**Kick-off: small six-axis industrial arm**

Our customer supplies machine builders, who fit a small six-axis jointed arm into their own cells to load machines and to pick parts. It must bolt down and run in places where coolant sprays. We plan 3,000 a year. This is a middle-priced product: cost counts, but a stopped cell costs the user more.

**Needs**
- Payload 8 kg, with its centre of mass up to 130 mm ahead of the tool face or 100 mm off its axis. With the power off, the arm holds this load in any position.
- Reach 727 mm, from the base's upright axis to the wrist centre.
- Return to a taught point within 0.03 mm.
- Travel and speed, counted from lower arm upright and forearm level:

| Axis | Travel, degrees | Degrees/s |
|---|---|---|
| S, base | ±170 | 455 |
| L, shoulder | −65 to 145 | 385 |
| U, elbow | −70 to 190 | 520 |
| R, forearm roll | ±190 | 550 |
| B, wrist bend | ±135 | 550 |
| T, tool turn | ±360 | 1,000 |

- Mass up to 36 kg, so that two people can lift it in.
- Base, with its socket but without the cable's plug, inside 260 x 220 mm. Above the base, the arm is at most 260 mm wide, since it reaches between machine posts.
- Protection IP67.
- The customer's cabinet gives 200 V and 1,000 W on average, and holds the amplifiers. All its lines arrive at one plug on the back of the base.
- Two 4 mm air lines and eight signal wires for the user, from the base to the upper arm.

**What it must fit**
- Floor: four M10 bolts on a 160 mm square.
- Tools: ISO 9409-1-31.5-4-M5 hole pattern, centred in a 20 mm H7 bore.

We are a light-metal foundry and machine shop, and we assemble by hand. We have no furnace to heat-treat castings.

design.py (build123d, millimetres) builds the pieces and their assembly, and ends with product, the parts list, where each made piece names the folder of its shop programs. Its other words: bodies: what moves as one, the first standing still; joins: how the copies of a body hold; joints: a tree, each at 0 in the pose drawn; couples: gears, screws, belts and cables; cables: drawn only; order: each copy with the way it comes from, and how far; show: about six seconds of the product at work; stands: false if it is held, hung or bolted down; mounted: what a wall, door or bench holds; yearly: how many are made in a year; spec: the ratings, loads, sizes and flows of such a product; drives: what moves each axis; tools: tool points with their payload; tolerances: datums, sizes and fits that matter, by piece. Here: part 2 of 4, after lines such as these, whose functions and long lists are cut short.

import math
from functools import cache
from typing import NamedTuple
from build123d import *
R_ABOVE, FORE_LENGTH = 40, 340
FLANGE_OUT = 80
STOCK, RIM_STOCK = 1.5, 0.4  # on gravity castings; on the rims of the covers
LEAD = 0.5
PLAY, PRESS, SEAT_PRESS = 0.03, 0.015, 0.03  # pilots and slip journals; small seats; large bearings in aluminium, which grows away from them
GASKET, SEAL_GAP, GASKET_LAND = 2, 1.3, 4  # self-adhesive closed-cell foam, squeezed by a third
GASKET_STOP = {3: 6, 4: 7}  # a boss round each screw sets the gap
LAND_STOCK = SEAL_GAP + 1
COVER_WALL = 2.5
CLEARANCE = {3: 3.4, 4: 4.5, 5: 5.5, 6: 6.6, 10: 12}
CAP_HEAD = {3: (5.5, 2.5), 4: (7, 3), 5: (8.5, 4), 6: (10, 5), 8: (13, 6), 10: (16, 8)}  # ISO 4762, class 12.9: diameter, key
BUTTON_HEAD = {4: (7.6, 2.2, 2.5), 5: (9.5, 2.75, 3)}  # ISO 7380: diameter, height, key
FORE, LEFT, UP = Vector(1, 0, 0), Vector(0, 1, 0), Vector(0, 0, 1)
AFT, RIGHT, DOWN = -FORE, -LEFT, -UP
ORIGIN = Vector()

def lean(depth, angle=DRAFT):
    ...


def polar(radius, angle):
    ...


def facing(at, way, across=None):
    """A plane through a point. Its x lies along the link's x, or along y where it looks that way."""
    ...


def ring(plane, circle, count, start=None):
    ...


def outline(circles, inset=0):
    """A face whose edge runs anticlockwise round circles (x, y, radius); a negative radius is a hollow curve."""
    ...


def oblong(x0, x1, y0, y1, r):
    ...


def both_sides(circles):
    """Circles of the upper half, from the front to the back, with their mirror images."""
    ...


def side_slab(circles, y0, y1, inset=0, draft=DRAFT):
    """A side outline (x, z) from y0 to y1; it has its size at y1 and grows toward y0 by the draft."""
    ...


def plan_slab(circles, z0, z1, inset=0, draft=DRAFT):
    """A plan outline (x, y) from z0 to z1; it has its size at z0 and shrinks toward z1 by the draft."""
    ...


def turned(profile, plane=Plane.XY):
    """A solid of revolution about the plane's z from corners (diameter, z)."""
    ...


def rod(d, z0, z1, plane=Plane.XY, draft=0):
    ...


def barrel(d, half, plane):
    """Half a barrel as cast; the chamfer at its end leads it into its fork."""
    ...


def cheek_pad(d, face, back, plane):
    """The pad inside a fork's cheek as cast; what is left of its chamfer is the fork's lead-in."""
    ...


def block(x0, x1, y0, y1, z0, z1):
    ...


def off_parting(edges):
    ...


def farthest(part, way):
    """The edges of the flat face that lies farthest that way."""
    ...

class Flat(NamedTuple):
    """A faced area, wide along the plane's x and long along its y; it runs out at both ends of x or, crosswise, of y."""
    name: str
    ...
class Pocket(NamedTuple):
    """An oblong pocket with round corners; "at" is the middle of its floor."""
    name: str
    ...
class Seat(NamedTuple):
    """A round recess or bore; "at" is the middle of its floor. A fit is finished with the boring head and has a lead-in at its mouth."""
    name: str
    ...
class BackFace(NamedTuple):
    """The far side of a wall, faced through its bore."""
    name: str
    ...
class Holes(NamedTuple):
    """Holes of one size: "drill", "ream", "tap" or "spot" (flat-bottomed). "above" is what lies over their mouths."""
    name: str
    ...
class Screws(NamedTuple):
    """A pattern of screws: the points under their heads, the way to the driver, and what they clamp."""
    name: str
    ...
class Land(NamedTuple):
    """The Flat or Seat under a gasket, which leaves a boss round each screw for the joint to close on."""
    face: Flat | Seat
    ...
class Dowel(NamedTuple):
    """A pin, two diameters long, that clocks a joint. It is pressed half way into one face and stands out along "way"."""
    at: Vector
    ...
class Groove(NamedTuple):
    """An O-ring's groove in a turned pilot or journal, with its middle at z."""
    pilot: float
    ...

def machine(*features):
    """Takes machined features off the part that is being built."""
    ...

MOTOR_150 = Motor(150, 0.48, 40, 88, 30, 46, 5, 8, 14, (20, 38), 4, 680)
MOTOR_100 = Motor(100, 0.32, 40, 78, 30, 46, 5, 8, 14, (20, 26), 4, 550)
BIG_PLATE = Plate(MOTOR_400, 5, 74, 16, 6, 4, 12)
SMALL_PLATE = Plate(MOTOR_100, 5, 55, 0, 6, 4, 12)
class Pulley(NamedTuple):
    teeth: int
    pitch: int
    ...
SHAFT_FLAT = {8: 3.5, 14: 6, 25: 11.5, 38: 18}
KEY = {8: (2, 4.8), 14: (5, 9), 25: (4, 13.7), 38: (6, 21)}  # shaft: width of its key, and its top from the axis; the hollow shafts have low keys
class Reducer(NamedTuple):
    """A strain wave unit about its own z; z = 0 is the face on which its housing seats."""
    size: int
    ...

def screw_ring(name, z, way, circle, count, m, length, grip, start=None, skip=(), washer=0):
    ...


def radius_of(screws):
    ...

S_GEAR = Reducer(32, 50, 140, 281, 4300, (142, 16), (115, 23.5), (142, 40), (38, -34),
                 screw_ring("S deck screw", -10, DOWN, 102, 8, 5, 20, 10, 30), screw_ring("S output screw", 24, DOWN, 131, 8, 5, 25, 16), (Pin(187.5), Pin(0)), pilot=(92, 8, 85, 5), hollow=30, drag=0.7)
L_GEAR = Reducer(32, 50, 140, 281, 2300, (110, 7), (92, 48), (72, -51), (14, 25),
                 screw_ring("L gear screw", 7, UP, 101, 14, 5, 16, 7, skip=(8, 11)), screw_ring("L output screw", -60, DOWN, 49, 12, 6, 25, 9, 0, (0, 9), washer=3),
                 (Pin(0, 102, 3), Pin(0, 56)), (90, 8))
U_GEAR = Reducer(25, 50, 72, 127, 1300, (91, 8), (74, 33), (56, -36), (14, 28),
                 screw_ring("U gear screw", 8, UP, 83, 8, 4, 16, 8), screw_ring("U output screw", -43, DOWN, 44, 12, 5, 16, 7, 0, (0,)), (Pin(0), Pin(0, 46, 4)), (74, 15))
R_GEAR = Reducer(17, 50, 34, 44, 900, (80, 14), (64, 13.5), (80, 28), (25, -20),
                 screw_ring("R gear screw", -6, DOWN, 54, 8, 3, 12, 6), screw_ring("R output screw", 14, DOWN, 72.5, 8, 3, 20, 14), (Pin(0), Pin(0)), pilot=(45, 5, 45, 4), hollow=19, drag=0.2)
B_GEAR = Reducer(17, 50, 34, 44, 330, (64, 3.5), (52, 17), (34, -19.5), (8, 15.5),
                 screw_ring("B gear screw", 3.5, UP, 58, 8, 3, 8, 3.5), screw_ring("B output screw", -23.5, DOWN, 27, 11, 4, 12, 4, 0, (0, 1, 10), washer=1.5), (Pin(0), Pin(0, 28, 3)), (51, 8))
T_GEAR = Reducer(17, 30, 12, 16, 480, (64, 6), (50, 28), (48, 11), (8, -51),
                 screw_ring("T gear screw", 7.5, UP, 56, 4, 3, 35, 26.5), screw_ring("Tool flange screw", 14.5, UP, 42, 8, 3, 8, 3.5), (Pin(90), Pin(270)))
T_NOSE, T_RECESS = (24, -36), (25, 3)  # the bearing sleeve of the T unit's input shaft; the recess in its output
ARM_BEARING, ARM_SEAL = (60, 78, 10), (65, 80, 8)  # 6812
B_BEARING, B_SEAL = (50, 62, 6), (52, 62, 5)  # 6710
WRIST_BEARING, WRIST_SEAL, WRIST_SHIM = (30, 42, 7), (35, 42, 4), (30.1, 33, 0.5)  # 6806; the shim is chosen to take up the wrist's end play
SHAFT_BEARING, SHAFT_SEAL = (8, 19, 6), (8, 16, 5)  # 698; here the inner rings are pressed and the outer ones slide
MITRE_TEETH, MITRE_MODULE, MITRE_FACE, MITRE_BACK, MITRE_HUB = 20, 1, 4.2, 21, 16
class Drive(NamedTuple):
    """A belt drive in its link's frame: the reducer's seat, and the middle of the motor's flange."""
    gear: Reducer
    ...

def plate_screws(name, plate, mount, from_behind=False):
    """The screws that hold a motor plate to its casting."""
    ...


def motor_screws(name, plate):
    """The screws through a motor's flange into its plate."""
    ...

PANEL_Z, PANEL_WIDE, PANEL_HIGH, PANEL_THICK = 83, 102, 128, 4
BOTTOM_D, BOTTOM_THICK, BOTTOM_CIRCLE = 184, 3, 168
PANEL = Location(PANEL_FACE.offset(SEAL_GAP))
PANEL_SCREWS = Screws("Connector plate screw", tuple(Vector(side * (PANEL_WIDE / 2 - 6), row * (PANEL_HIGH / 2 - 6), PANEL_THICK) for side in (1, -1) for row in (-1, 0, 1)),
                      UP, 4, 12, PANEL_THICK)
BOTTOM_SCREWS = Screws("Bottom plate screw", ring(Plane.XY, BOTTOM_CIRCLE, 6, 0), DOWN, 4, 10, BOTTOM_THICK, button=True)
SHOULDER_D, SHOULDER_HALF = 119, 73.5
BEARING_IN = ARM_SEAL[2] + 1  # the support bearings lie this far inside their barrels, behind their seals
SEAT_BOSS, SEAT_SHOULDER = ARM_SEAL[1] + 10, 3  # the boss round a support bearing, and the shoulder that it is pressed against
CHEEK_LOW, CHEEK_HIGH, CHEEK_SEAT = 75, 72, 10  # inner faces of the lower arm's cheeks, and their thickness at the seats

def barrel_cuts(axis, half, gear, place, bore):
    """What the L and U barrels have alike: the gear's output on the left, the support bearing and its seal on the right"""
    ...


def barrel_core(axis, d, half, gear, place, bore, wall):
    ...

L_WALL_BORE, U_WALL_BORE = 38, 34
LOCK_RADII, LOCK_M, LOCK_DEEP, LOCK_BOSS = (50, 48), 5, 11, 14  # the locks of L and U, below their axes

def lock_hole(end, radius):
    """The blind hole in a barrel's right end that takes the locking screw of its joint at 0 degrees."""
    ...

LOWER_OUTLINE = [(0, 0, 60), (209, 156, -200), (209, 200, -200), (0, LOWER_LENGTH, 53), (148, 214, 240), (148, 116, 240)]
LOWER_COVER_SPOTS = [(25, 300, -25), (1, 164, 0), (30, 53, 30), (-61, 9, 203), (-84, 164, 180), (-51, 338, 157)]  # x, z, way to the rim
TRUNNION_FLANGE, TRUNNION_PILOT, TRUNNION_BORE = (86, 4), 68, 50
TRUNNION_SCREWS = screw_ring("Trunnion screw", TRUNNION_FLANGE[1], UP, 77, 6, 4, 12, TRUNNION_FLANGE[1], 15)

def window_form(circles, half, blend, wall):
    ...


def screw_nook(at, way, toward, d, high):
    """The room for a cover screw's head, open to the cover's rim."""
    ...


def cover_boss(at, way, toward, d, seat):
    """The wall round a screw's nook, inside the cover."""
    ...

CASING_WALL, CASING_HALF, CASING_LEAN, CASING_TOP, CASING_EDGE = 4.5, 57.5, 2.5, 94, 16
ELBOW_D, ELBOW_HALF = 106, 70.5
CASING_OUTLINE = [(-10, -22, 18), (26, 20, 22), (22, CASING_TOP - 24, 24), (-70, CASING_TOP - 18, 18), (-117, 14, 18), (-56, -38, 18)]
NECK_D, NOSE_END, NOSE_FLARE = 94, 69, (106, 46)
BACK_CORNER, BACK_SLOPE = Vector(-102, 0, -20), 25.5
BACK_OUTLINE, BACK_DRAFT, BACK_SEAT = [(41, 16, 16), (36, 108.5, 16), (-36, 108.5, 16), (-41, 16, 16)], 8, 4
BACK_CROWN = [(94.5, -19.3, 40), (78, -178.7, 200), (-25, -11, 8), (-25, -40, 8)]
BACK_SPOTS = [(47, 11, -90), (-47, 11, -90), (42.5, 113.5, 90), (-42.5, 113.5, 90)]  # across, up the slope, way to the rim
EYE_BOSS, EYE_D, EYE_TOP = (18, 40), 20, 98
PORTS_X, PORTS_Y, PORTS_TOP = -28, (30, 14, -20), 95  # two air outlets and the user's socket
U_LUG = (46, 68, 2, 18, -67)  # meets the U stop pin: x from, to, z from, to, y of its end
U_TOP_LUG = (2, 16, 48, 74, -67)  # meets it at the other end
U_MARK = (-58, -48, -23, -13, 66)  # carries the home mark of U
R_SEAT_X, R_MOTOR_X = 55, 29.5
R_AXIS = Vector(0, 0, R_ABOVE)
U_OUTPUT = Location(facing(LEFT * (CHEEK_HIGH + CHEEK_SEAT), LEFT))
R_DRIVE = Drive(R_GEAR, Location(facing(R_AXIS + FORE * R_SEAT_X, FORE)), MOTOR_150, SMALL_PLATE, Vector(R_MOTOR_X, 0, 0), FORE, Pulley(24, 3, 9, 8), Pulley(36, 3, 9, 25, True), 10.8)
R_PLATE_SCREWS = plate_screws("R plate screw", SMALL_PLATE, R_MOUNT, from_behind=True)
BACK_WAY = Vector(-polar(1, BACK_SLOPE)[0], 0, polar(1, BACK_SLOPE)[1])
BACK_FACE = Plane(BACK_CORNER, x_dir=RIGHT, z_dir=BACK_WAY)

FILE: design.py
BACK = Location(BACK_FACE.offset(SEAL_GAP))
BACK_SCREWS = Screws("Casing cover screw", tuple(Vector(x, y, BACK_SEAT) for x, y, _ in BACK_SPOTS), UP, 4, 12, BACK_SEAT + SEAL_GAP, locked=False)
AIR_PLUGS = Screws("Air port plug", tuple(Vector(PORTS_X, y, PORTS_TOP) for y in PORTS_Y[:2]), UP, 5, 5, 0, button=True)
USER_PORT = Vector(PORTS_X, PORTS_Y[2], PORTS_TOP)
PORTS_THICK = 12
COUPLER_AT, COUPLER_TAB = Vector(-36, -3, 74), 2  # the face for the holder of the wrist leads' couplers, on a lug under the ports
COUPLER_SCREW = Screws("Coupler screw", (COUPLER_AT + AFT * COUPLER_TAB,), AFT, 4, 8, COUPLER_TAB)

CASING_CUTS = [
    *barrel_cuts(ORIGIN, ELBOW_HALF, U_GEAR, U_OUTPUT, U_WALL_BORE), lock_hole(RIGHT * ELBOW_HALF, LOCK_RADII[1]),
    Flat("end of the nose", R_AXIS + FORE * NOSE_END, FORE, 100, 100),
    Seat("seat of the R gear", R_AXIS + FORE * R_SEAT_X, FORE, R_GEAR.flange[0] + 2, NOSE_END - R_SEAT_X, R_GEAR.pilot[0] - 2 * STOCK),
    Seat("pilot of the R gear", R_AXIS + FORE * (R_SEAT_X - R_GEAR.fixing.grip), FORE, R_GEAR.pilot[0], R_GEAR.fixing.grip, R_GEAR.pilot[0] - 2 * STOCK, True, True),
    BackFace("face for the R gear's screws", R_AXIS + FORE * (R_SEAT_X - R_GEAR.fixing.grip), FORE, 63, R_GEAR.pilot[0]),
    R_GEAR.fixing.placed(R_DRIVE.seat).clear(from_tip=True), R_GEAR.dowels[0].placed(R_DRIVE.seat).socket(R_GEAR.fixing.grip),
    Holes("face for the couplers", (COUPLER_AT + AFT * 2,), AFT, "spot", 16, 2, False), COUPLER_SCREW.tapped(),
    Holes("ledge for the motor plate", tuple(p + AFT * 2 for p in R_PLATE_SCREWS.tapped().points), AFT, "spot", 16, 2, False),
    R_PLATE_SCREWS.tapped(),
    Flat("face for the cover", BACK_FACE.from_local_coords((0, 62)), BACK_WAY, 120, 140),
    BACK_SCREWS.placed(BACK).tapped(),
    Holes("lifting eye", tuple(Vector(EYE_BOSS[0], side * EYE_BOSS[1], EYE_TOP) for side in (1, -1)), UP, "tap", 8, 14, False, 1),
    Pocket("pad of the user's ports", Vector(PORTS_X, 2, PORTS_TOP), UP, 26, 84, 7, 3),
    AIR_PLUGS.tapped(PORTS_THICK),
    Holes("user's socket", (USER_PORT,), UP, "tap", 12, PORTS_THICK, above=0.2),
]


def casing_form(wall=0):
    """The left half of the box behind the nose."""
    with BuildPart() as box:
        add(side_slab(CASING_OUTLINE, 0, CASING_HALF + 5, wall + lean(8)))
        split(bisect_by=facing(LEFT * (CASING_HALF - wall), LEFT + UP * lean(1, CASING_LEAN)), keep=Keep.BOTTOM)
        fillet(farthest(box.part, LEFT), CASING_EDGE - wall)
    return box.part


@cache
def casing_skin():
    with BuildPart() as skin:
        add(casing_form())
        add(turned([(0, 20), (NOSE_FLARE[0] - 6, 20), (NOSE_FLARE[0] - 6, NOSE_FLARE[1] - 6), (NECK_D + 2, NOSE_END - 10), (NECK_D, NOSE_END + STOCK), (0, NOSE_END + STOCK + 1)],
                   facing(R_AXIS, FORE)) & block(0, 100, 0, 100, -50, 150))
        fillet(off_parting(skin.edges(Select.NEW)), 10)
        add(barrel(ELBOW_D, ELBOW_HALF, facing(ORIGIN, LEFT)))
        fillet(off_parting(skin.edges(Select.NEW)), 5)
        add(back_stock(), mode=Mode.SUBTRACT)
        add(rod(EYE_D, EYE_TOP, EYE_TOP - 26, Plane.XY.shift_origin((*EYE_BOSS, 0)), -3))
        add(side_slab(oblong(PORTS_X - 10, PORTS_X + 10, CASING_TOP - 10, PORTS_TOP + 1, 2), 0, 38))
        mirror(about=Plane.XZ)
        add([side_slab(oblong(*lug[:4], 3), math.copysign(24, lug[4]), lug[4]) for lug in (U_LUG, U_TOP_LUG, U_MARK)])
    return skin.part


def back_stock():
    """What lies behind the cover's face and its machining stock."""
    with BuildPart() as beyond:
        with BuildSketch(Plane(BACK_CORNER, x_dir=BACK_WAY, z_dir=BACK_FACE.y_dir)):
            Polygon((STOCK + lean(60), 0), (STOCK, 60), (80, 60), (80, -60), (STOCK, -60), align=None)
        extrude(amount=200, both=True)
    return beyond.part


@cache
def casing_core():
    """The room for the R motor and the harness"""
    wall_x = R_SEAT_X - R_GEAR.fixing.grip - STOCK
    bore, mouth = R_GEAR.pilot[0] - 2 * STOCK, R_GEAR.flange[0] - 1
    with BuildPart() as core:
        add(casing_form(CASING_WALL))
        mirror(about=Plane.XZ)
        add(block(-60, 60, U_OUTPUT.position.Y + U_GEAR.driving.points[0].Z - STOCK, 80, -60, 60) & rod(U_GEAR.body[0] + 14, 0, 80, facing(ORIGIN, LEFT)), mode=Mode.SUBTRACT)
        add(rod(SEAT_BOSS, ELBOW_HALF - BEARING_IN - ARM_BEARING[2] - SEAT_SHOULDER, ELBOW_HALF, facing(ORIGIN, RIGHT), -5), mode=Mode.SUBTRACT)
        add(barrel_core(ORIGIN, ELBOW_D, ELBOW_HALF, U_GEAR, U_OUTPUT, U_WALL_BORE, CASING_WALL))
        add(turned([(0, 10), (80, 10), (80, wall_x - 4), (72, wall_x), (bore, wall_x), (bore, R_SEAT_X + STOCK), (mouth, R_SEAT_X + STOCK), (mouth, NOSE_END + 4), (mouth - 3, NOSE_END + 18), (0, NOSE_END + 19)],
                   facing(R_AXIS, FORE)))
        add([rod(11, STOCK, -17, facing(p, AFT)) for p in R_PLATE_SCREWS.tapped().points], mode=Mode.SUBTRACT)
        add(Solid.extrude(BACK_FACE.offset(-5) * (outline(BACK_OUTLINE, -10) - outline(BACK_OUTLINE, GASKET_LAND)).face(), BACK_WAY * 9), mode=Mode.SUBTRACT)
        add([rod(14, 4, -14, facing(p, BACK_WAY)) for p in BACK_SCREWS.placed(BACK).tapped().points], mode=Mode.SUBTRACT)
        add([rod(EYE_D - 4, EYE_TOP, EYE_TOP - 21, Plane.XY.shift_origin((EYE_BOSS[0], side * EYE_BOSS[1], 0))) for side in (1, -1)], mode=Mode.SUBTRACT)
        add([rod(d, -PORTS_THICK, 0, facing(p, UP)) for p, d in zip((*AIR_PLUGS.points, USER_PORT), (12, 12, 19))], mode=Mode.SUBTRACT)
        add(plan_slab(oblong(COUPLER_AT.X - STOCK, COUPLER_AT.X + 11, COUPLER_AT.Y - 5, COUPLER_AT.Y + 5, 2), COUPLER_AT.Z - 5, PORTS_TOP - 2, draft=0), mode=Mode.SUBTRACT)
    return core.part


def make_casing():
    with BuildPart() as casing:
        add(casing_skin())
        add(casing_core(), mode=Mode.SUBTRACT)
        machine(*CASING_CUTS)
    return casing.part


def back_dome(wall=0):
    with BuildPart() as dome:
        add(plan_slab(BACK_OUTLINE, -10, 30, wall - lean(10, BACK_DRAFT), BACK_DRAFT))
        add(Solid.extrude(Plane.YZ.offset(-70) * outline([*BACK_CROWN, (110, -50, 8)], wall), FORE * 140), mode=Mode.INTERSECT)
        fillet([e for e in dome.edges(Select.NEW) if e.center().Z > 0 and e.bounding_box().min.Z > -5], 6 - wall)
        split(bisect_by=Plane.XY.offset(-SEAL_GAP - RIM_STOCK))
    return dome.part


@cache
def casing_cover_forms():
    spots = [(p, Vector(*polar(1, turn))) for p, (_, _, turn) in zip(BACK_SCREWS.points, BACK_SPOTS)]
    with BuildPart() as outside:
        add(back_dome())
        add([screw_nook(p, UP, toward, 9, 25) for p, toward in spots], mode=Mode.SUBTRACT)
        machine(BACK_SCREWS.clear())
    with BuildPart() as inside:
        add(back_dome(COVER_WALL))
        add([cover_boss(p, UP, toward, 9, BACK_SEAT) for p, toward in spots], mode=Mode.SUBTRACT)
    return outside.part, inside.part


BACK_RIM = Land(Flat("rim", Vector(0, 62, 0), DOWN, 120, 135, 2), BACK_SCREWS)


def make_casing_cover():
    outside, inside = casing_cover_forms()
    with BuildPart() as cover:
        add(outside)
        add(inside, mode=Mode.SUBTRACT)
        machine(BACK_RIM)
    return cover.part


# ---------------------------------------------------------------- forearm; its origin is the wrist's centre
FORE_WALL, FORE_SEAM, FORE_HIGH, WRIST_D = 4, 42, 50, 70
FORE_BACK = NOSE_END + 1 - FORE_LENGTH
COVER_BACK, FORE_FLARE = -254, (134, -198)
FORE_FRONT = [(0, 0, WRIST_D / 2), (-6, 286, -250), (-135, FORE_HIGH - 250, 250)]
FORE_OUTLINE = both_sides([*FORE_FRONT, (-290, FORE_HIGH - 10, 10)])
FORE_COVER_OUTLINE = both_sides([*FORE_FRONT, (-193, FORE_HIGH - 40, 40), (COVER_BACK + 8.5, 14, 8)])
FORE_OPENING = oblong(-212, -106, -45, 45, 24)
FORK_HALF, FORK_BOSS = 36, 30.5
CROTCH = [(-84, 0, -15), (-106, -75, 20), (60, -75, 20), (60, 75, 20), (-106, 75, 20)]
CROWN_TOP, CROWN_RADIUS = 56, 170
CROWN = [(0, CROWN_RADIUS - 70, 70), (-205, CROWN_RADIUS - 180, 180), (-295, CROWN_RADIUS - 30, 10), (-295, CROWN_RADIUS - 70, 10)]
FORE_COVER_SPOTS = [(-29, 30, 84), (-29, -30, -84), (-132, 42.5, 90), (-132, -42.5, -90), (-247, 0, 180)]
FORE_COVER_SEAT = 4
COVER_PADS, COVER_PAD_PITCH, COVER_PAD_RADIUS = ((-40, 57.5), (-227, 56.5)), 20, 7  # x, y of the face
PAD_BOSSES = ((12, 30), (9, 3))  # under the pads' threads: diameter at the face, draft; the front ones are cones, which the belt's teeth pass
PULLEY_ROOM = (46, 1.5)  # the crown is thinner over the driven pulley and its belt: diameter, wall
VALVE_X, VALVE_SIZE, VALVE_THICK, VALVE_FACE = -188, (74, 50), 2, 51
VALVE_BOSS = 8
WRIST_SEAT, WRIST_LEDGE, B_MOTOR_X, T_MOTOR_X = 35.5, 37, -184, -132

R_OUTPUT = Location(facing(FORE * (R_SEAT_X - FORE_LENGTH), FORE))
FORE_SEAT = R_OUTPUT.position.X + R_GEAR.output[1]
FORE_FLOOR = 8
B_DRIVE = Drive(B_GEAR, Location(facing(LEFT * WRIST_SEAT, LEFT)), MOTOR_150, SMALL_PLATE, Vector(B_MOTOR_X, WRIST_LEDGE, 0), LEFT, Pulley(24, 3, 6, 8, True), Pulley(36, 3, 6, 8), 10.5)
T_DRIVE = Drive(T_GEAR, Location(facing(RIGHT * WRIST_SEAT, RIGHT)), MOTOR_100, SMALL_PLATE, Vector(T_MOTOR_X, -WRIST_LEDGE, 0), RIGHT, Pulley(26, 3, 6, 8, True), Pulley(36, 3, 6, 8), 10.5)
B_MOUNT, T_MOUNT = B_DRIVE.mount(), T_DRIVE.mount()
B_PLATE_SCREWS, T_PLATE_SCREWS = plate_screws("B plate screw", SMALL_PLATE, B_MOUNT), plate_screws("T plate screw", SMALL_PLATE, T_MOUNT)
FORE_COVER_SCREWS = Screws("Forearm cover screw", tuple(Vector(x, FORE_SEAM + SEAL_GAP + FORE_COVER_SEAT, z) for x, z, _ in FORE_COVER_SPOTS), LEFT, 3, 10, FORE_COVER_SEAT + SEAL_GAP, locked=False)
FORE_SIDES = [Location(), Rot(180, 0, 0)]
FORK_SEAT = WRIST_SEAT - FORK_BOSS
CARRIER, CARRIER_SCREWS = T_DRIVE.seat, screw_ring("Carrier screw", B_GEAR.flange[1], UP, 2 * radius_of(B_GEAR.fixing), 4, 3, 8, B_GEAR.flange[1])
VALVE = Pos(VALVE_X, 0, VALVE_FACE + SEAL_GAP)
VALVE_SCREWS = Screws("Valve plate screw", tuple(Vector(u * (VALVE_SIZE[0] / 2 - 5.5), v * (VALVE_SIZE[1] / 2 - 5.5), VALVE_THICK) for u in (1, -1) for v in (1, -1)), UP, 3, 8, VALVE_THICK)
COVER_PAD_HOLES = [Holes("equipment pad", tuple(Vector(x, y, side * COVER_PAD_PITCH / 2) for side in (1, -1)), LEFT, "tap", 4, 4, False, 0.2) for x, y in COVER_PADS]

FORE_CUTS = [
    Flat("rear face", FORE * FORE_BACK, AFT, 100, 100),
    Seat("seat of the R gear's output", FORE * FORE_SEAT, AFT, R_GEAR.flange[0] + 2, FORE_SEAT - FORE_BACK, R_GEAR.pilot[2] - 2 * STOCK),
    Seat("pilot of the R gear's output", FORE * (FORE_SEAT + FORE_FLOOR), AFT, R_GEAR.pilot[2], FORE_FLOOR, R_GEAR.pilot[2] - 2 * STOCK, True, True),
    R_GEAR.driving.placed(R_OUTPUT).tapped(FORE_FLOOR), R_GEAR.dowels[1].placed(R_OUTPUT).socket(),
    *[Flat("face for the cover", Vector((COVER_BACK + 46) / 2, 0, 0) + way * FORE_SEAM, way, 46 - COVER_BACK, 110, 8, True) for way in (LEFT, RIGHT)],
    *[cut for name, way in (("B gear", LEFT), ("bearing carrier", RIGHT)) for cut in (
        Seat(f"seat of the {name}", way * WRIST_SEAT, way, B_GEAR.flange[0] + 1, FORE_SEAM - WRIST_SEAT, B_GEAR.body[0] - 2 * STOCK),
        Seat(f"pilot of the {name}", way * FORK_BOSS, way, B_GEAR.body[0], FORK_SEAT, B_GEAR.body[0] - 2 * STOCK, True, True),
        BackFace("pad inside the fork", way * FORK_BOSS, way, WRIST_D + 3, B_GEAR.body[0]))],
    B_GEAR.fixing.placed(B_DRIVE.seat).tapped(FORK_SEAT), B_GEAR.dowels[0].placed(B_DRIVE.seat).shallow_socket(), CARRIER_SCREWS.placed(CARRIER).tapped(FORK_SEAT),
    *[Pocket("ledge for a motor plate", drive.flange + UP * side * (SMALL_PLATE.span / 2 - 1), drive.way, 22, 16, 5.5, FORE_SEAM - WRIST_LEDGE + 0.2) for drive in (B_DRIVE, T_DRIVE) for side in (1, -1)],
    B_PLATE_SCREWS.tapped(), T_PLATE_SCREWS.tapped(),
    *[FORE_COVER_SCREWS._replace(points=FORE_COVER_SCREWS.points[:2]).placed(side).tapped(FORE_SEAM - FORK_HALF) for side in FORE_SIDES],
    *[FORE_COVER_SCREWS._replace(points=FORE_COVER_SCREWS.points[2:]).placed(side).tapped() for side in FORE_SIDES],
    Land(Flat("pad for the valve plate", Vector(VALVE_X, 0, VALVE_FACE), UP, VALVE_SIZE[0] + 6, VALVE_SIZE[1] + 6), VALVE_SCREWS.placed(VALVE)),
    Pocket("valve window", Vector(VALVE_X, 0, FORE_HIGH - FORE_WALL - 1), UP, VALVE_SIZE[0] - 24, VALVE_SIZE[1] - 18, 7, 8),
    VALVE_SCREWS.placed(VALVE).tapped(VALVE_BOSS),
]


def fore_form(wall=0):
    """The left half: round at the neck, flat-sided under the covers, cut back into a fork."""
    side = FORE_SEAM - 5 if wall else FORE_SEAM + STOCK
    back = FORE_SEAT + FORE_FLOOR if wall else COVER_BACK
    with BuildPart() as form:
        add(side_slab(FORE_OUTLINE, 0, side, wall))
        add(turned([(0, back), (NECK_D - 2 * wall, back), (FORE_FLARE[0] - 2 * wall, FORE_FLARE[1]), (FORE_FLARE[0] - 2 * wall, 50), (0, 50)], facing(ORIGIN, FORE, RIGHT)), mode=Mode.INTERSECT)
        add(window_form(CROTCH, FORK_HALF, 5, wall), mode=Mode.SUBTRACT)
        if not wall:
            fillet(off_parting(form.edges(Select.NEW)), 2.5)
    return form.part


@cache
def fore_skin():
    pad = (VALVE_SIZE[0] / 2 + 1, VALVE_SIZE[1] / 2 + 1)
    with BuildPart() as skin:
        add(fore_form())
        add(cheek_pad(WRIST_D + 1.6, FORK_BOSS, FORE_SEAM + STOCK, facing(ORIGIN, LEFT)))
        add(plan_slab(oblong(VALVE_X - pad[0], VALVE_X + pad[0], -pad[1], pad[1], 7), FORE_HIGH - 4, FORE_HIGH + 8, draft=0) & side_slab(oblong(-300, 0, 0, VALVE_FACE + LAND_STOCK, 5), 0, 40))
        mirror(about=Plane.XZ)
        add(turned([(0, FORE_BACK - STOCK - 1), (NECK_D, FORE_BACK - STOCK), (NECK_D + 0.6, COVER_BACK - 0.5), (NECK_D - 6, COVER_BACK + 1), (0, COVER_BACK + 1)], facing(ORIGIN, FORE, UP)))
    return skin.part


@cache
def fore_core():
    """The room for the B and T motors, open to both sides"""
    bore, mouth, end = R_GEAR.pilot[2] - 2 * STOCK, R_GEAR.flange[0] - 1, FORE_SEAM + STOCK
    with BuildPart() as core:
        add(fore_form(FORE_WALL))
        add(side_slab(FORE_OPENING, FORE_SEAM - 8, end + 14, 1.5))
        add([rod(10, FORE_SEAM - 13, end, facing((x, 0, z), LEFT)) for x, z, _ in FORE_COVER_SPOTS[2:]], mode=Mode.SUBTRACT)
        mirror(about=Plane.XZ)
        add([side_slab(oblong(drive.flange.X - 6, drive.flange.X + 6, *sorted((side * 22, side * 52)), 5), drive.way.Y * (WRIST_LEDGE - 13), drive.way.Y * (WRIST_LEDGE + STOCK), draft=0)
             for drive in (B_DRIVE, T_DRIVE) for side in (1, -1)], mode=Mode.SUBTRACT)
        add([rod(11, 0, -VALVE_BOSS, facing(p, UP)) for p in VALVE_SCREWS.placed(VALVE).tapped().points], mode=Mode.SUBTRACT)
        add(turned([(0, FORE_BACK - 19), (mouth - 3, FORE_BACK - 18), (mouth, FORE_BACK - 4), (mouth, FORE_SEAT - STOCK), (bore, FORE_SEAT - STOCK), (bore, FORE_SEAT + FORE_FLOOR + 2), (0, FORE_SEAT + FORE_FLOOR + 2)],
                   facing(ORIGIN, FORE)))
    return core.part


def fork_core():
    """The cored bores of the fork's ends"""
    return rod(B_GEAR.body[0] - 2 * STOCK, -FORE_SEAM - STOCK, FORE_SEAM + STOCK, facing(ORIGIN, LEFT))


def make_forearm():
    with BuildPart() as forearm:
        add(fore_skin())
        add([fore_core(), fork_core()], mode=Mode.SUBTRACT)
        machine(*FORE_CUTS)
    return forearm.part


def fore_dome(wall=0):
    foot = FORE_SEAM + SEAL_GAP
    axis = Axis((0, CROWN_TOP - CROWN_RADIUS, 0), FORE)
    with BuildPart() as dome:
        add(side_slab(FORE_COVER_OUTLINE, foot - 10, CROWN_TOP + 2, wall + lean(CROWN_TOP + 2 - foot, 3), 3))
        add(Solid.revolve((Pos(axis.position) * outline(CROWN, wall)).rotate(axis, -30), 60, axis), mode=Mode.INTERSECT)
        fillet([e for e in dome.edges(Select.NEW) if e.bounding_box().min.Y > foot - 5], 4 - wall)
        split(bisect_by=Plane.XZ.offset(RIM_STOCK - FORE_SEAM), keep=Keep.BOTTOM)
    return dome.part


@cache
def fore_cover_forms():
    spots = [(p, Vector(polar(1, turn)[0], 0, polar(1, turn)[1])) for p, (_, _, turn) in zip(FORE_COVER_SCREWS.points, FORE_COVER_SPOTS)]
    with BuildPart() as outside:
        add(fore_dome())
        add([side_slab([(x, COVER_PAD_PITCH / 2, COVER_PAD_RADIUS), (x, -COVER_PAD_PITCH / 2, COVER_PAD_RADIUS)], y - 6, y, draft=15) for x, y in COVER_PADS])
        add([screw_nook(p, LEFT, toward, 7.5, 15) for p, toward in spots], mode=Mode.SUBTRACT)
        machine(FORE_COVER_SCREWS.clear())
    with BuildPart() as inside:
        add(fore_dome(COVER_WALL))
        add(fore_dome(PULLEY_ROOM[1]) & rod(PULLEY_ROOM[0], FORE_SEAM + FORE_COVER_SEAT, CROWN_TOP, facing(ORIGIN, LEFT), 15))
        add([cover_boss(p, LEFT, toward, 6.5, FORE_COVER_SEAT) for p, toward in spots], mode=Mode.SUBTRACT)
        add([rod(d, 0, holes.deep + 3, facing(p, RIGHT), draft) for holes, (d, draft) in zip(COVER_PAD_HOLES, PAD_BOSSES) for p in holes.points], mode=Mode.SUBTRACT)
    return outside.part, inside.part


FORE_RIM = Land(Flat("rim", Vector((COVER_BACK + WRIST_D / 2) / 2, FORE_SEAM + SEAL_GAP, 0), RIGHT, 300, 110, 2), FORE_COVER_SCREWS)


def make_forearm_cover():
    outside, inside = fore_cover_forms()
    with BuildPart() as cover:
        add(outside)
        add(inside, mode=Mode.SUBTRACT)
        machine(FORE_RIM, *COVER_PAD_HOLES)
    return cover.part


# ---------------------------------------------------------------- wrist; its origin is the wrist's centre
WRIST_HALF, WRIST_FACE = 29.5, 43
NOSE_HALF, NOSE_HIGH, NOSE_FLANGE = 28, 28.5, (36, 31, 8)  # flange: x from, half height, corner
WRIST_PAD = (12, 34, 12, 34)  # x from, to, half width, z of its face
BELL_NECK, BELL_D, BELL_FROM, BELL_END = (62, 48), 70, 56, 72
BELL_LUG = (9, 40)  # half width, height
T_SEAT_X = 62
SLEEVE_FLANGE, SLEEVE_SEAT, SLEEVE_PILOT = (49, 3.5), 23, (35, 5)

B_OUTPUT = B_DRIVE.seat

T_SEAT = Location(facing(FORE * T_SEAT_X, FORE))
T_FLOOR = T_SEAT_X - T_GEAR.body[1] - 0.5
BELL_DOWEL = Dowel(Vector(WRIST_FACE, 0, radius_of(T_GEAR.fixing)), FORE, T_GEAR.fixing.m)
SLEEVE = Location(facing(RIGHT * SLEEVE_SEAT, RIGHT))
SLEEVE_SCREWS = screw_ring("T sleeve screw", SLEEVE_FLANGE[1], UP, 42, 4, 3, 10, SLEEVE_FLANGE[1])
WRIST_PLUGS = Screws("Wrist grease plug", (Vector(-3, -4, WRIST_D / 2 - 0.5), Vector(17, -4, WRIST_PAD[3] - 0.5)), UP, 4, 6, 0, button=True)
B_WALL, B_BEARING_Y = WRIST_SEAT + B_GEAR.output[1], WRIST_SEAT - B_GEAR.body[1]
B_WALL_BORE = 19

WRIST_CUTS = [
    *[Flat("side", way * WRIST_HALF, way, 100, 80) for way in (LEFT, RIGHT)],
    Seat("seat of the B bearing and its seal", LEFT * B_BEARING_Y, LEFT, B_BEARING[1] - PRESS, WRIST_HALF - B_BEARING_Y, B_WALL_BORE - 3, True),
    Seat("relief for the inner ring", LEFT * (B_WALL + 2), LEFT, B_BEARING[1] - 5, B_BEARING_Y - B_WALL - 2, B_WALL_BORE - 3),
    Seat("pilot of the B gear's output", LEFT * B_WALL, LEFT, B_GEAR.output[0], 2, B_WALL_BORE - 3, True),
    Seat("bore of the wall", LEFT * (B_WALL - B_GEAR.driving.grip), LEFT, B_WALL_BORE, B_GEAR.driving.grip, B_WALL_BORE - 3, True, True),
    B_GEAR.driving.placed(B_OUTPUT).clear(from_tip=True), B_GEAR.dowels[1].placed(B_OUTPUT).seat(B_GEAR.driving.grip),
    Seat("seat of the T sleeve", RIGHT * SLEEVE_SEAT, RIGHT, SLEEVE_FLANGE[0] + 1, WRIST_HALF - SLEEVE_SEAT, SLEEVE_PILOT[0] - 2 * STOCK),
    Seat("pilot of the T sleeve", RIGHT * (SLEEVE_SEAT - 7), RIGHT, SLEEVE_PILOT[0], 7, SLEEVE_PILOT[0] - 2 * STOCK, True, True),
    Seat("face for the output screws", LEFT * (B_WALL - B_GEAR.driving.grip), RIGHT, SLEEVE_PILOT[0] - 0.4, 3, B_WALL_BORE),
    SLEEVE_SCREWS.placed(SLEEVE).tapped(7),
    Flat("front", FORE * WRIST_FACE, FORE, 70, 70),
    Seat("pilot of the T gear", FORE * T_FLOOR, FORE, T_GEAR.body[0], WRIST_FACE - T_FLOOR, T_NOSE[0] + 3, True),
    T_GEAR.fixing.placed(T_SEAT).tapped(), BELL_DOWEL.seat(),
    Holes("equipment pad", tuple(Vector(29, side * 7.5, WRIST_PAD[3]) for side in (1, -1)), UP, "tap", 3, 5, False, 0.6),
    WRIST_PLUGS.spotted(9, 2), WRIST_PLUGS.tapped(9),
]


@cache
def wrist_skin():
    with BuildPart() as skin:
        add(side_slab(oblong(0, NOSE_FLANGE[0] + 3, -NOSE_HIGH, NOSE_HIGH, 1), 0, NOSE_HALF))
        fillet([e for e in farthest(skin.part, LEFT) if e.length > 10 and abs(e.center().Z) > 10], 0.9)
        add(barrel(WRIST_D - 0.5, WRIST_HALF, facing(ORIGIN, LEFT)))
        add(side_slab(oblong(NOSE_FLANGE[0], WRIST_FACE + STOCK, -NOSE_FLANGE[1], NOSE_FLANGE[1], 1), 0, WRIST_HALF - 0.5)
            & Solid.extrude(Plane.YZ * outline(oblong(0.5 - WRIST_HALF, WRIST_HALF - 0.5, -NOSE_FLANGE[1] - 1, NOSE_FLANGE[1] + 1, NOSE_FLANGE[2])), FORE * 60))
        add(side_slab(oblong(*WRIST_PAD[:2], 20, WRIST_PAD[3], 2), 0, WRIST_PAD[2]))
        mirror(about=Plane.XZ)
    return skin.part


@cache
def wrist_core():
    """The room for the mitre gears"""
    bore, inner, right = SLEEVE_PILOT[0] - 2 * STOCK, B_WALL - B_GEAR.driving.grip - STOCK, 7 - SLEEVE_SEAT
    mouth, nose, room, floor = T_GEAR.body[0] - 2 * STOCK, T_NOSE[0] + 3, B_BEARING[1] - 2 * STOCK, B_BEARING_Y + 1
    with BuildPart() as core:
        add(turned([(0, -45), (bore - 1, -45), (bore, -WRIST_HALF - STOCK), (bore, right), (50, right), (56, right + 3), (56, inner - 3), (50, inner), (B_WALL_BORE - 3, inner),
                    (B_WALL_BORE - 3, floor), (room, floor), (room, WRIST_HALF + STOCK), (room - 1, 45), (0, 45)], facing(ORIGIN, LEFT)))
        add(turned([(0, 22), (nose - 3, 22), (nose, 24), (nose, T_FLOOR + STOCK), (mouth, T_FLOOR + STOCK), (mouth, WRIST_FACE + 4), (mouth - 2, WRIST_FACE + 16), (0, WRIST_FACE + 17)], facing(ORIGIN, FORE)))
    return core.part


def make_wrist_housing():
    with BuildPart() as wrist:
        add(wrist_skin())
        add(wrist_core(), mode=Mode.SUBTRACT)
        machine(*WRIST_CUTS)
    return wrist.part


BELL_THICK = T_SEAT_X - WRIST_FACE
BELL_CUTS = [
    Flat("front", FORE * BELL_END, FORE, 76, 90),
    Seat("seat of the T gear", FORE * T_SEAT_X, FORE, T_GEAR.flange[0] + 0.4, BELL_END - T_SEAT_X, T_GEAR.body[0] - 4),
    Seat("pilot of the T gear", FORE * WRIST_FACE, FORE, T_GEAR.body[0], BELL_THICK, T_GEAR.body[0] - 4, True, True),
    T_GEAR.fixing.placed(T_SEAT).clear(BELL_THICK)._replace(points=tuple(p + FORE * BELL_THICK for p in T_GEAR.fixing.placed(T_SEAT).tapped().points)),
    T_GEAR.dowels[0].placed(T_SEAT).socket(BELL_THICK),
    Flat("back", FORE * WRIST_FACE, AFT, 70, 70),
]


@cache
def bell_skin():
    """The T housing as cast, with a lug above and below; one carries the home mark."""
    axis, end = facing(ORIGIN, FORE), BELL_END + STOCK
    with BuildPart() as skin:
        add(turned([(0, WRIST_FACE - 1), (BELL_NECK[0] - 0.4, WRIST_FACE - 1), BELL_NECK, (BELL_D - 0.6, BELL_FROM), (BELL_D, end), (0, end)], axis))
        fillet([e for e in skin.edges().filter_by(GeomType.CIRCLE) if BELL_NECK[1] - 1 < e.center().X < BELL_FROM + 1], 4)
        with BuildSketch(Plane.XZ):
            Polygon((BELL_NECK[1] + 1, 25), (end, 25), (end, BELL_LUG[1]), (BELL_FROM + 3, BELL_LUG[1] - 0.5), (BELL_NECK[1] + 1, BELL_NECK[0] / 2 - 1), align=None)
        side = extrude(amount=30, both=True, mode=Mode.PRIVATE)
        with Locations(*FORE_SIDES):
            add(side & plan_slab([(0, 24, 17), (4, 34, BELL_LUG[0] - 2), (-4, 34, BELL_LUG[0] - 2)], end, WRIST_FACE, draft=2).moved(Location(axis)))
    return skin.part


@cache
def bell_room():
    return turned([(0, WRIST_FACE - 1), (T_GEAR.body[0] - 4, WRIST_FACE - 1), (T_GEAR.body[0] - 2, T_SEAT_X + 1), (T_GEAR.flange[0] - 3, T_SEAT_X + 1),
                   (T_GEAR.flange[0] - 2, BELL_END + STOCK), (0, BELL_END + STOCK)], facing(ORIGIN, FORE))


def make_t_housing():
    with BuildPart() as bell:
        add(bell_skin())
        add(bell_room(), mode=Mode.SUBTRACT)
        machine(*BELL_CUTS)
    return bell.part


# ---------------------------------------------------------------- turned pieces, each about its own z but for the flange and its ring
def chamfered(profile):
    """Corners (diameter, z); a third number breaks that corner by so much."""
    corners = []
    for before, here, after in zip(profile[-1:] + profile[:-1], profile, profile[1:] + profile[:1]):
        if len(here) == 2:
            corners.append(here)
            continue
        for other in (before, after):
            step = Vector((other[0] - here[0]) / 2, other[1] - here[1]).normalized() * here[2]
            corners.append((round(here[0] + 2 * step.X, 3), round(here[1] + step.Y, 3)))
    return corners


def revolved(profile, *features):
    with BuildPart() as piece:
        with BuildSketch(Plane.XZ):
            Polygon(*[(d / 2, z) for d, z in profile], align=None)
        revolve(axis=Axis.Z)
        if features:
            machine(*features)
    return piece.part


def jack_threads(screws):
    """Two threads between a flange's screws, which push it out of its seat."""
    return Holes("jacking screw", ring(Plane.XY.offset(screws.grip), 2 * radius_of(screws), 2, JACK_ANGLE[len(screws.points)]), UP, "tap", screws.m, screws.grip, above=0.2)


JACK_ANGLE = {4: 0, 6: 45, 8: 90}
JOURNAL_END = CHEEK_LOW - SHOULDER_HALF + CHEEK_SEAT + BEARING_IN + ARM_BEARING[2]
JOURNAL_ROOT = ARM_BEARING[2] + 0.5 - JOURNAL_END
TRUNNION = chamfered([(TRUNNION_BORE, -JOURNAL_END, 1.5), (ARM_BEARING[0] - PLAY, -JOURNAL_END, 1), (ARM_BEARING[0] - PLAY, JOURNAL_ROOT), (ARM_SEAL[0], JOURNAL_ROOT, 1),
                      (ARM_SEAL[0], -CHEEK_SEAT), (TRUNNION_PILOT - PLAY, -CHEEK_SEAT, LEAD), (TRUNNION_PILOT - PLAY, 0), (TRUNNION_FLANGE[0], 0, 0.3),
                      (*TRUNNION_FLANGE, 0.3), (TRUNNION_BORE, TRUNNION_FLANGE[1], 3)])
TRUNNION_GROOVE = Groove(TRUNNION_PILOT, 2, -4)
TRUNNION_JOURNAL_GROOVE = Groove(ARM_BEARING[0], 1.5, ARM_BEARING[2] / 2 - JOURNAL_END)
TRUNNION_CUTS = [TRUNNION_SCREWS.clear(), jack_threads(TRUNNION_SCREWS)]


def make_trunnion():
    return revolved(TRUNNION, TRUNNION_GROOVE, TRUNNION_JOURNAL_GROOVE, *TRUNNION_CUTS)


CARRIER_FLOOR, CARRIER_SEAT = FORE_SEAM - WRIST_SEAT, WRIST_BEARING[1] - PRESS
CARRIER_PROFILE = chamfered([(CARRIER_SEAT, -FORK_SEAT, LEAD), (B_GEAR.body[0] - PLAY, -FORK_SEAT, LEAD), (B_GEAR.body[0] - PLAY, 0), (B_GEAR.flange[0], 0, 0.3), (*B_GEAR.flange, 0.3),
                             (B_GEAR.lid[0], B_GEAR.flange[1]), (*B_GEAR.lid, 0.3), (WRIST_BEARING[1] - 4, B_GEAR.lid[1], 0.3), (WRIST_BEARING[1] - 4, CARRIER_FLOOR), (CARRIER_SEAT, CARRIER_FLOOR)])
CARRIER_GROOVE = Groove(B_GEAR.body[0], 1.5, -2.3)
CARRIER_CUTS = [CARRIER_SCREWS.clear(), jack_threads(CARRIER_SCREWS)]


def make_bearing_carrier():
    return revolved(CARRIER_PROFILE, CARRIER_GROOVE, *CARRIER_CUTS)


SLEEVE_END = FORE_SEAM - SLEEVE_SEAT
SLEEVE_JOURNAL = SLEEVE_END - WRIST_BEARING[2] - WRIST_SHIM[2]
SHAFT_BEARINGS = (MITRE_BACK - SLEEVE_SEAT, SLEEVE_END - 1 - SHAFT_BEARING[2])
SHAFT_SEAT = SHAFT_BEARING[1] + 0.01
SLEEVE_PROFILE = chamfered([(SHAFT_SEAT, -SLEEVE_PILOT[1], LEAD), (SLEEVE_PILOT[0] - PLAY, -SLEEVE_PILOT[1], LEAD), (SLEEVE_PILOT[0] - PLAY, 0), (SLEEVE_FLANGE[0], 0, 0.3), (*SLEEVE_FLANGE, 0.3),
                            (WRIST_SEAL[0], SLEEVE_FLANGE[1]), (WRIST_SEAL[0], SLEEVE_JOURNAL, LEAD), (WRIST_BEARING[0] - PLAY, SLEEVE_JOURNAL), (WRIST_BEARING[0] - PLAY, SLEEVE_END, LEAD),
                            (SHAFT_SEAT, SLEEVE_END, LEAD), (SHAFT_SEAT, SHAFT_BEARINGS[1]), (SHAFT_SEAL[1], SHAFT_BEARINGS[1], 0.3),
                            (SHAFT_SEAL[1], SHAFT_BEARINGS[0] + SHAFT_BEARING[2]), (SHAFT_SEAT, SHAFT_BEARINGS[0] + SHAFT_BEARING[2])])
SLEEVE_GROOVE = Groove(SLEEVE_PILOT[0], 1.5, -2.3)
SLEEVE_JOURNAL_GROOVE = Groove(WRIST_BEARING[0], 1.5, SLEEVE_END - WRIST_BEARING[2] / 2)
SLEEVE_CUTS = [SLEEVE_SCREWS.clear(from_tip=True)]


def make_t_sleeve():
    return revolved(SLEEVE_PROFILE, SLEEVE_GROOVE, SLEEVE_JOURNAL_GROOVE, *SLEEVE_CUTS)


SHAFT_D, SHAFT_FROM, SHAFT_TO = SHAFT_BEARING[0], 9, 51.5
T_BELT_Y = WRIST_LEDGE + T_DRIVE.belt_at
COLLAR = (11, SLEEVE_SEAT + SHAFT_BEARINGS[1] + SHAFT_BEARING[2], T_BELT_Y - T_DRIVE.driven.width / 2)
SHAFT_HUB, SHAFT_JOURNAL = SHAFT_D - 0.01, SHAFT_D + 0.005
SHAFT_PROFILE = chamfered([(0, SHAFT_FROM), (SHAFT_HUB, SHAFT_FROM, LEAD), (SHAFT_HUB, MITRE_BACK), (SHAFT_JOURNAL, MITRE_BACK + 0.5), (SHAFT_JOURNAL, COLLAR[1]), (COLLAR[0], COLLAR[1]), (COLLAR[0], COLLAR[2]),
                           (SHAFT_HUB, COLLAR[2]), (SHAFT_HUB, SHAFT_TO, LEAD), (0, SHAFT_TO)])
MITRE_SCREW_AT = 16
KEY_SIDE, KEY_LENGTH = KEY[SHAFT_D][0], 6
KEYS_AT = [Vector(KEY_SIDE - KEY[SHAFT_D][1], 0, z) for z in (14, T_BELT_Y)]
SHAFT_CUTS = [*[Pocket("flat for a set screw", Vector(SHAFT_FLAT[SHAFT_D], 0, z), FORE, 14, 5, 2, 1) for z in (MITRE_SCREW_AT, T_BELT_Y)],
              *[Pocket("keyway", at, AFT, KEY_SIDE, KEY_LENGTH, KEY_SIDE / 2, 2) for at in KEYS_AT]]
MITRE_CUTS = SHAFT_CUTS[::2]  # the T gear's input shaft has the same


def make_t_shaft():
    return revolved(SHAFT_PROFILE, *SHAFT_CUTS)


FLANGE_D, FLANGE_FACE = 59, FLANGE_OUT - T_SEAT_X
ISO_CIRCLE, ISO_THREAD, ISO_PIN, ISO_BORE = 31.5, 5, 5, 20  # the screws, pin and centring bore of ISO 9409-1-31.5-4-M5; the face is flat, and tools centre in the bore
FLANGE_BACK = T_GEAR.output[1]
FLANGE_PROFILE = chamfered([(ISO_BORE, FLANGE_BACK - T_RECESS[1] + 0.3), (T_RECESS[0] - PLAY, FLANGE_BACK - T_RECESS[1] + 0.3, LEAD), (T_RECESS[0] - PLAY, FLANGE_BACK), (FLANGE_D, FLANGE_BACK, 0.3),
                            (FLANGE_D, FLANGE_FACE, LEAD), (ISO_BORE, FLANGE_FACE, LEAD)])
FLANGE_CUTS = [
    T_GEAR.driving.spotted(6, FLANGE_FACE - FLANGE_BACK - T_GEAR.driving.grip), T_GEAR.driving.clear(), T_GEAR.dowels[1].through_seat(FLANGE_FACE - FLANGE_BACK),
    Holes("tool screw", ring(Plane.XY.offset(FLANGE_FACE), ISO_CIRCLE, 4), UP, "tap", ISO_THREAD, FLANGE_FACE - FLANGE_BACK),
    Holes("tool pin", ring(Plane.XY.offset(FLANGE_FACE), ISO_CIRCLE, 1, 90), UP, "ream", ISO_PIN, FLANGE_FACE - FLANGE_BACK),
]


def make_tool_flange():
    return revolved(FLANGE_PROFILE, *FLANGE_CUTS)


RING_TOP, RING_STEP, RING_SEAT = 14.5, FLANGE_BACK - 0.5, T_GEAR.fixing.points[0].Z
RING_PROFILE = chamfered([(T_GEAR.output[0] + 0.8, T_GEAR.flange[1]), (*T_GEAR.flange, LEAD), (T_GEAR.flange[0], RING_TOP, LEAD), (FLANGE_D + 0.8, RING_TOP), (FLANGE_D + 0.8, RING_STEP), (T_GEAR.output[0] + 0.8, RING_STEP)])
RING_CUTS = [T_GEAR.fixing.spotted(6, RING_TOP - RING_SEAT), T_GEAR.fixing.clear(RING_SEAT - T_GEAR.flange[1])]


def make_flange_ring():
    return revolved(RING_PROFILE, *RING_CUTS)


class Tube(NamedTuple):
    """A guard that keeps the harness off a hollow gear's fast shaft."""
    gear: Reducer
    d: float
    bore: float
    flange: float
    circle: float
    end: float

    @property
    def seat(self):
        return self.gear.output[1] + self.gear.pilot[3]

    @property
    def screws(self):
        return screw_ring("Cable tube screw", self.seat + 3, UP, self.circle, 3, 3, 8, 3)

    @property
    def profile(self):
        spigot = self.gear.shaft[0]
        return chamfered([(self.bore, self.end, 0.3), (self.d, self.end, 0.3), (self.d, self.seat - 1.5), (spigot, self.seat - 1.5, 0.3), (spigot, self.seat), (self.flange, self.seat),
                          (self.flange, self.seat + 3, 0.3), (self.bore, self.seat + 3, 1.5)])


S_TUBE, R_TUBE = Tube(S_GEAR, 28.5, 25.5, 54, 46, -37), Tube(R_GEAR, 18, 15, 40, 32.5, -22)
S_BUSH = (22, S_TUBE.bore + 0.2, 8)  # grips the harness in the mouth of the S tube; the R tube lets it turn


def make_s_cable_tube():
    return revolved(S_TUBE.profile, S_TUBE.screws.clear())


def make_r_cable_tube():
    return revolved(R_TUBE.profile, R_TUBE.screws.clear())


# ---------------------------------------------------------------- plates, gaskets and the board, each lying on z = 0
def flat_piece(face, thick, *features):
    with BuildPart() as piece:
        extrude(face, thick, dir=UP)
        if features:
            machine(*features)
    return piece.part


def plate_blank(plate):
    half, ear = plate.motor.square / 2 - 0.5, (plate.pitch + plate.travel) / 2 + plate.ear - 0.5
    with BuildSketch() as blank:
        Rectangle(2 * half, 2 * half)
        Rectangle(2 * ear, plate.span + 2 * plate.ear)
        fillet(blank.vertices(), 3)
        Circle(plate.motor.pilot / 2 + 0.15, mode=Mode.SUBTRACT)
        with Locations(*[(p.X, p.Y) for p in plate_screws("", plate, Location()).points]):
            SlotCenterToCenter(plate.travel, CLEARANCE[4], mode=Mode.SUBTRACT)
    return blank.face()


def plate_cuts(plate):
    return [motor_screws("motor screw", plate).tapped(plate.thick)]


def make_large_motor_plate():
    return flat_piece(plate_blank(BIG_PLATE), BIG_PLATE.thick, *plate_cuts(BIG_PLATE))


def make_small_motor_plate():
    return flat_piece(plate_blank(SMALL_PLATE), SMALL_PLATE.thick, *plate_cuts(SMALL_PLATE))


def holed(face, screws):
    with BuildSketch() as sheet:
        add(face)
        with Locations(*[(p.X, p.Y) for p in screws.points]):
            Circle(CLEARANCE[screws.m] / 2, mode=Mode.SUBTRACT)
    return sheet.face()


# The washer ring spreads each L output screw's 11 to 16.5 kN over about 100 mm2 of the head, 167 MPa at most; at a friction of 0.15 the joint then holds 404 N m or more.
WASHER_RING_D, WASHER_RING_GAP = 59, 11  # it passes the support bearing's bore, and is open at the earth lug
WASHER_RING_THICK = L_GEAR.driving.washer
WASHER_RING_HOLES = Holes("L output screw", tuple(Vector(p.X, p.Y, WASHER_RING_THICK) for p in L_GEAR.driving.points), UP, "drill", CLEARANCE[L_GEAR.driving.m], WASHER_RING_THICK, above=0.2)


def washer_ring_blank():
    with BuildSketch() as blank:
        Circle(WASHER_RING_D / 2)
        Circle(L_WALL_BORE / 2, mode=Mode.SUBTRACT)
        Rectangle(WASHER_RING_GAP, WASHER_RING_D, align=(Align.CENTER, Align.MAX), mode=Mode.SUBTRACT)
        fillet([v for v in blank.vertices() if v.Y < -L_WALL_BORE / 4], 1)
    return blank.face()


def make_washer_ring():
    return flat_piece(washer_ring_blank(), WASHER_RING_THICK, WASHER_RING_HOLES)


# The B washer ring spreads the load of the B output screws over the wall of the wrist housing.
B_RING_D, B_RING_GAP = 34, 14  # it passes the pilot of the T sleeve, and is open at the second mitre gear
B_RING_THICK = B_GEAR.driving.washer
B_RING_HOLES = Holes("B output screw", tuple(Vector(p.X, p.Y, B_RING_THICK) for p in B_GEAR.driving.points), UP, "drill", CLEARANCE[B_GEAR.driving.m], B_RING_THICK, above=0.2)


def b_washer_ring_blank():
    with BuildSketch() as blank:
        Circle(B_RING_D / 2)
        Circle(B_WALL_BORE / 2, mode=Mode.SUBTRACT)
        Rectangle(B_RING_D, B_RING_GAP, align=(Align.MIN, Align.CENTER), mode=Mode.SUBTRACT)
        fillet([v for v in blank.vertices() if v.X > 0], 1)
    return blank.face()


def make_b_washer_ring():
    return flat_piece(b_washer_ring_blank(), B_RING_THICK, B_RING_HOLES)


PANEL_OUTLINE = oblong(-PANEL_WIDE / 2, PANEL_WIDE / 2, -PANEL_HIGH / 2, PANEL_HIGH / 2, 6)
VALVE_OUTLINE = oblong(-VALVE_SIZE[0] / 2, VALVE_SIZE[0] / 2, -VALVE_SIZE[1] / 2, VALVE_SIZE[1] / 2, 6)
SOCKET_AT, SOCKET_FLANGE, SOCKET_HOLES, SOCKET_CUTOUT = Vector(0, -14, PANEL_THICK), (43, 80, 6), (32, 70), (35, 48)  # Han 6B bulkhead housing, in its IP67 form
SOCKET_SEAL = (39, 53, 5, 1.5)  # a cord in a groove under its flange, round the cut-out: width, length and corner radius of its middle line, and its diameter
SOCKET_SCREWS = Screws("Main socket screw", tuple(SOCKET_AT + Vector(u * SOCKET_HOLES[0] / 2, v * SOCKET_HOLES[1] / 2, SOCKET_FLANGE[2]) for u in (1, -1) for v in (1, -1)), UP, 4, 10, SOCKET_FLANGE[2])
AIR_INLETS, USER_INLET = (Vector(-25, 39, PANEL_THICK), Vector(-2, 39, PANEL_THICK)), Vector(23, 39, PANEL_THICK)
BULKHEAD_HOLE, BULKHEAD_NUT = 12.5, (17, 4)  # M12 x 1; the nut's key and height
EARTH_AT, TOOTHED_WASHER, LUG_THICK, EARTH_WASHER = Vector(29, -25, 0), (4.3, 8, 0.5), 0.8, (4.3, 9, 0.8)
EARTH_STACK = TOOTHED_WASHER[2] + LUG_THICK + EARTH_WASHER[2]
EARTH_SCREW = Screws("Earth screw", (DOWN * EARTH_STACK,), DOWN, 4, 6, EARTH_STACK)

# The encoder board stands behind the connector plate, and comes out with it for a new cell, while a spare pack on its second header keeps the counts
BOARD_SIZE, BOARD_CORNER, BOARD_HOLES, BOARD_THICK, BOARD_Y, STANDOFF = (64, 80), 3, (55, 68), 1.6, -8, (5.5, 40)
BOARD = PANEL * Pos(0, BOARD_Y, -STANDOFF[1]) * Rot(180, 0, 0)
BOARD_SCREWS = Screws("Board screw", tuple(Vector(u * BOARD_HOLES[0] / 2, v * BOARD_HOLES[1] / 2, BOARD_THICK) for u in (1, -1) for v in (1, -1)), UP, 3, 6, BOARD_THICK)
STANDOFFS = tuple(Vector(p.X, BOARD_Y - p.Y, 0) for p in BOARD_SCREWS.points)
PANEL_CUTS = [SOCKET_SCREWS.tapped(PANEL_THICK), Holes("earth screw", (EARTH_AT + UP * PANEL_THICK,), UP, "tap", 4, PANEL_THICK),
              Holes("standoff", tuple(p + UP * PANEL_THICK for p in STANDOFFS), UP, "tap", 3, PANEL_THICK)]


def panel_blank():
    with BuildSketch() as blank:
        add(holed(outline(PANEL_OUTLINE), PANEL_SCREWS))
        with Locations((SOCKET_AT.X, SOCKET_AT.Y)):
            RectangleRounded(*SOCKET_CUTOUT, 3, mode=Mode.SUBTRACT)
        with Locations(*[(p.X, p.Y) for p in (*AIR_INLETS, USER_INLET)]):
            Circle(BULKHEAD_HOLE / 2, mode=Mode.SUBTRACT)
    return blank.face()


def make_connector_plate():
    return flat_piece(panel_blank(), PANEL_THICK, *PANEL_CUTS)


ENCODER_HEADERS = {axis: Vector(-18 + 18 * (k % 3), -10 - 15 * (k // 3), BOARD_THICK) for k, axis in enumerate("TBRULS")}
LINE_HEADER = Vector(-14, 6, BOARD_THICK)
CELL_AT, CELL_PEG = Vector(0, 21), (23.24, -6, 2.64)  # Keystone 2460 holder: its middle; a peg's place and diameter


def bottom_blank():
    return holed(Face(Wire.make_circle(BOTTOM_D / 2)), BOTTOM_SCREWS)


def make_bottom_plate():
    return flat_piece(bottom_blank(), BOTTOM_THICK)


def valve_blank():
    return holed(outline(VALVE_OUTLINE), VALVE_SCREWS)


def make_valve_plate():
    return flat_piece(valve_blank(), VALVE_THICK)


def make_encoder_board():
    with BuildPart() as board:
        with BuildSketch():
            RectangleRounded(*BOARD_SIZE, BOARD_CORNER)
            with GridLocations(*BOARD_HOLES, 2, 2):
                Circle(1.6, mode=Mode.SUBTRACT)
            with Locations(*[CELL_AT + Vector(CELL_PEG[:2]) * side for side in (1, -1)]):
                Circle(CELL_PEG[2] / 2, mode=Mode.SUBTRACT)
        extrude(amount=BOARD_THICK)
    return board.part


def gasket(outer, inner, spots, m):
    """A band under a cover's rim with an eye round the boss at each screw."""
    eye = GASKET_STOP[m] / 2 + 2.2
    with BuildPart() as piece:
        with BuildSketch():
            add(outer)
            add(inner, mode=Mode.SUBTRACT)
            for x, y, toward in spots:
                with Locations((x, y)):
                    add(Rot(0, 0, toward) * outline([(0, 0, eye), (12, 0, eye + 1)]))
            add(outer, mode=Mode.INTERSECT)
            with Locations(*[(x, y) for x, y, _ in spots]):
                Circle(GASKET_STOP[m] / 2, mode=Mode.SUBTRACT)
        extrude(amount=GASKET)
    return piece.part


def make_lower_arm_gasket():
    return gasket(outline(LOWER_OUTLINE), outline(LOWER_OUTLINE, GASKET_LAND), LOWER_COVER_SPOTS, 4)


def make_forearm_gasket():
    return gasket(outline(FORE_COVER_OUTLINE), outline(FORE_COVER_OUTLINE, GASKET_LAND - 1), FORE_COVER_SPOTS, 3)


def make_casing_gasket():
    return gasket(outline(BACK_OUTLINE), outline(BACK_OUTLINE, GASKET_LAND), BACK_SPOTS, 4)


def outward(screws):
    return [(p.X, p.Y, math.degrees(math.atan2(p.Y, p.X))) for p in screws.points]


def make_connector_gasket():
    return gasket(outline(PANEL_OUTLINE), outline(PANEL_OUTLINE, GASKET_LAND), outward(PANEL_SCREWS), 4)


def make_valve_gasket():
    return gasket(outline(VALVE_OUTLINE), outline(VALVE_OUTLINE, GASKET_LAND), outward(VALVE_SCREWS), 3)


def make_bottom_gasket():
    return gasket(Face(Wire.make_circle(BOTTOM_D / 2 + 0.5)), Face(Wire.make_circle(BOTTOM_D / 2 + 0.5 - GASKET_LAND)), outward(BOTTOM_SCREWS), 4)


# ---------------------------------------------------------------- bought parts
@cache
def cap_screw(m, length, button=False):
    across, high, key = BUTTON_HEAD[m] if button else (CAP_HEAD[m][0], m, CAP_HEAD[m][1])
    crown = [(across, 0.15 * high), (0.85 * across, 0.55 * high), (0.48 * across, high)] if button else [(across, 0.9 * high), (0.9 * across, high)]
    with BuildPart() as screw:
        add(turned([(0, -length), (0.77 * m, -length), (m, 0.12 * m - length), (m, 0), (across, 0), *crown, (0, high)]))
        with BuildSketch(Plane.XY.offset(high)):
            RegularPolygon(key / 2, 6, major_radius=False)
        extrude(amount=-0.55 * high, mode=Mode.SUBTRACT)
    return screw.part


@cache
def set_screw(m, length):
    with BuildPart() as screw:
        add(turned([(0, -length), (0.77 * m, -length), (m, 0.12 * m - length), (m, 0), (0, 0)]))
        with BuildSketch():
            RegularPolygon(m / 4, 6, major_radius=False)
        extrude(amount=-m / 2, mode=Mode.SUBTRACT)
    return screw.part


def sleeve(bore, d, high):
    return turned([(bore, 0), (d, 0), (d, high), (bore, high)])
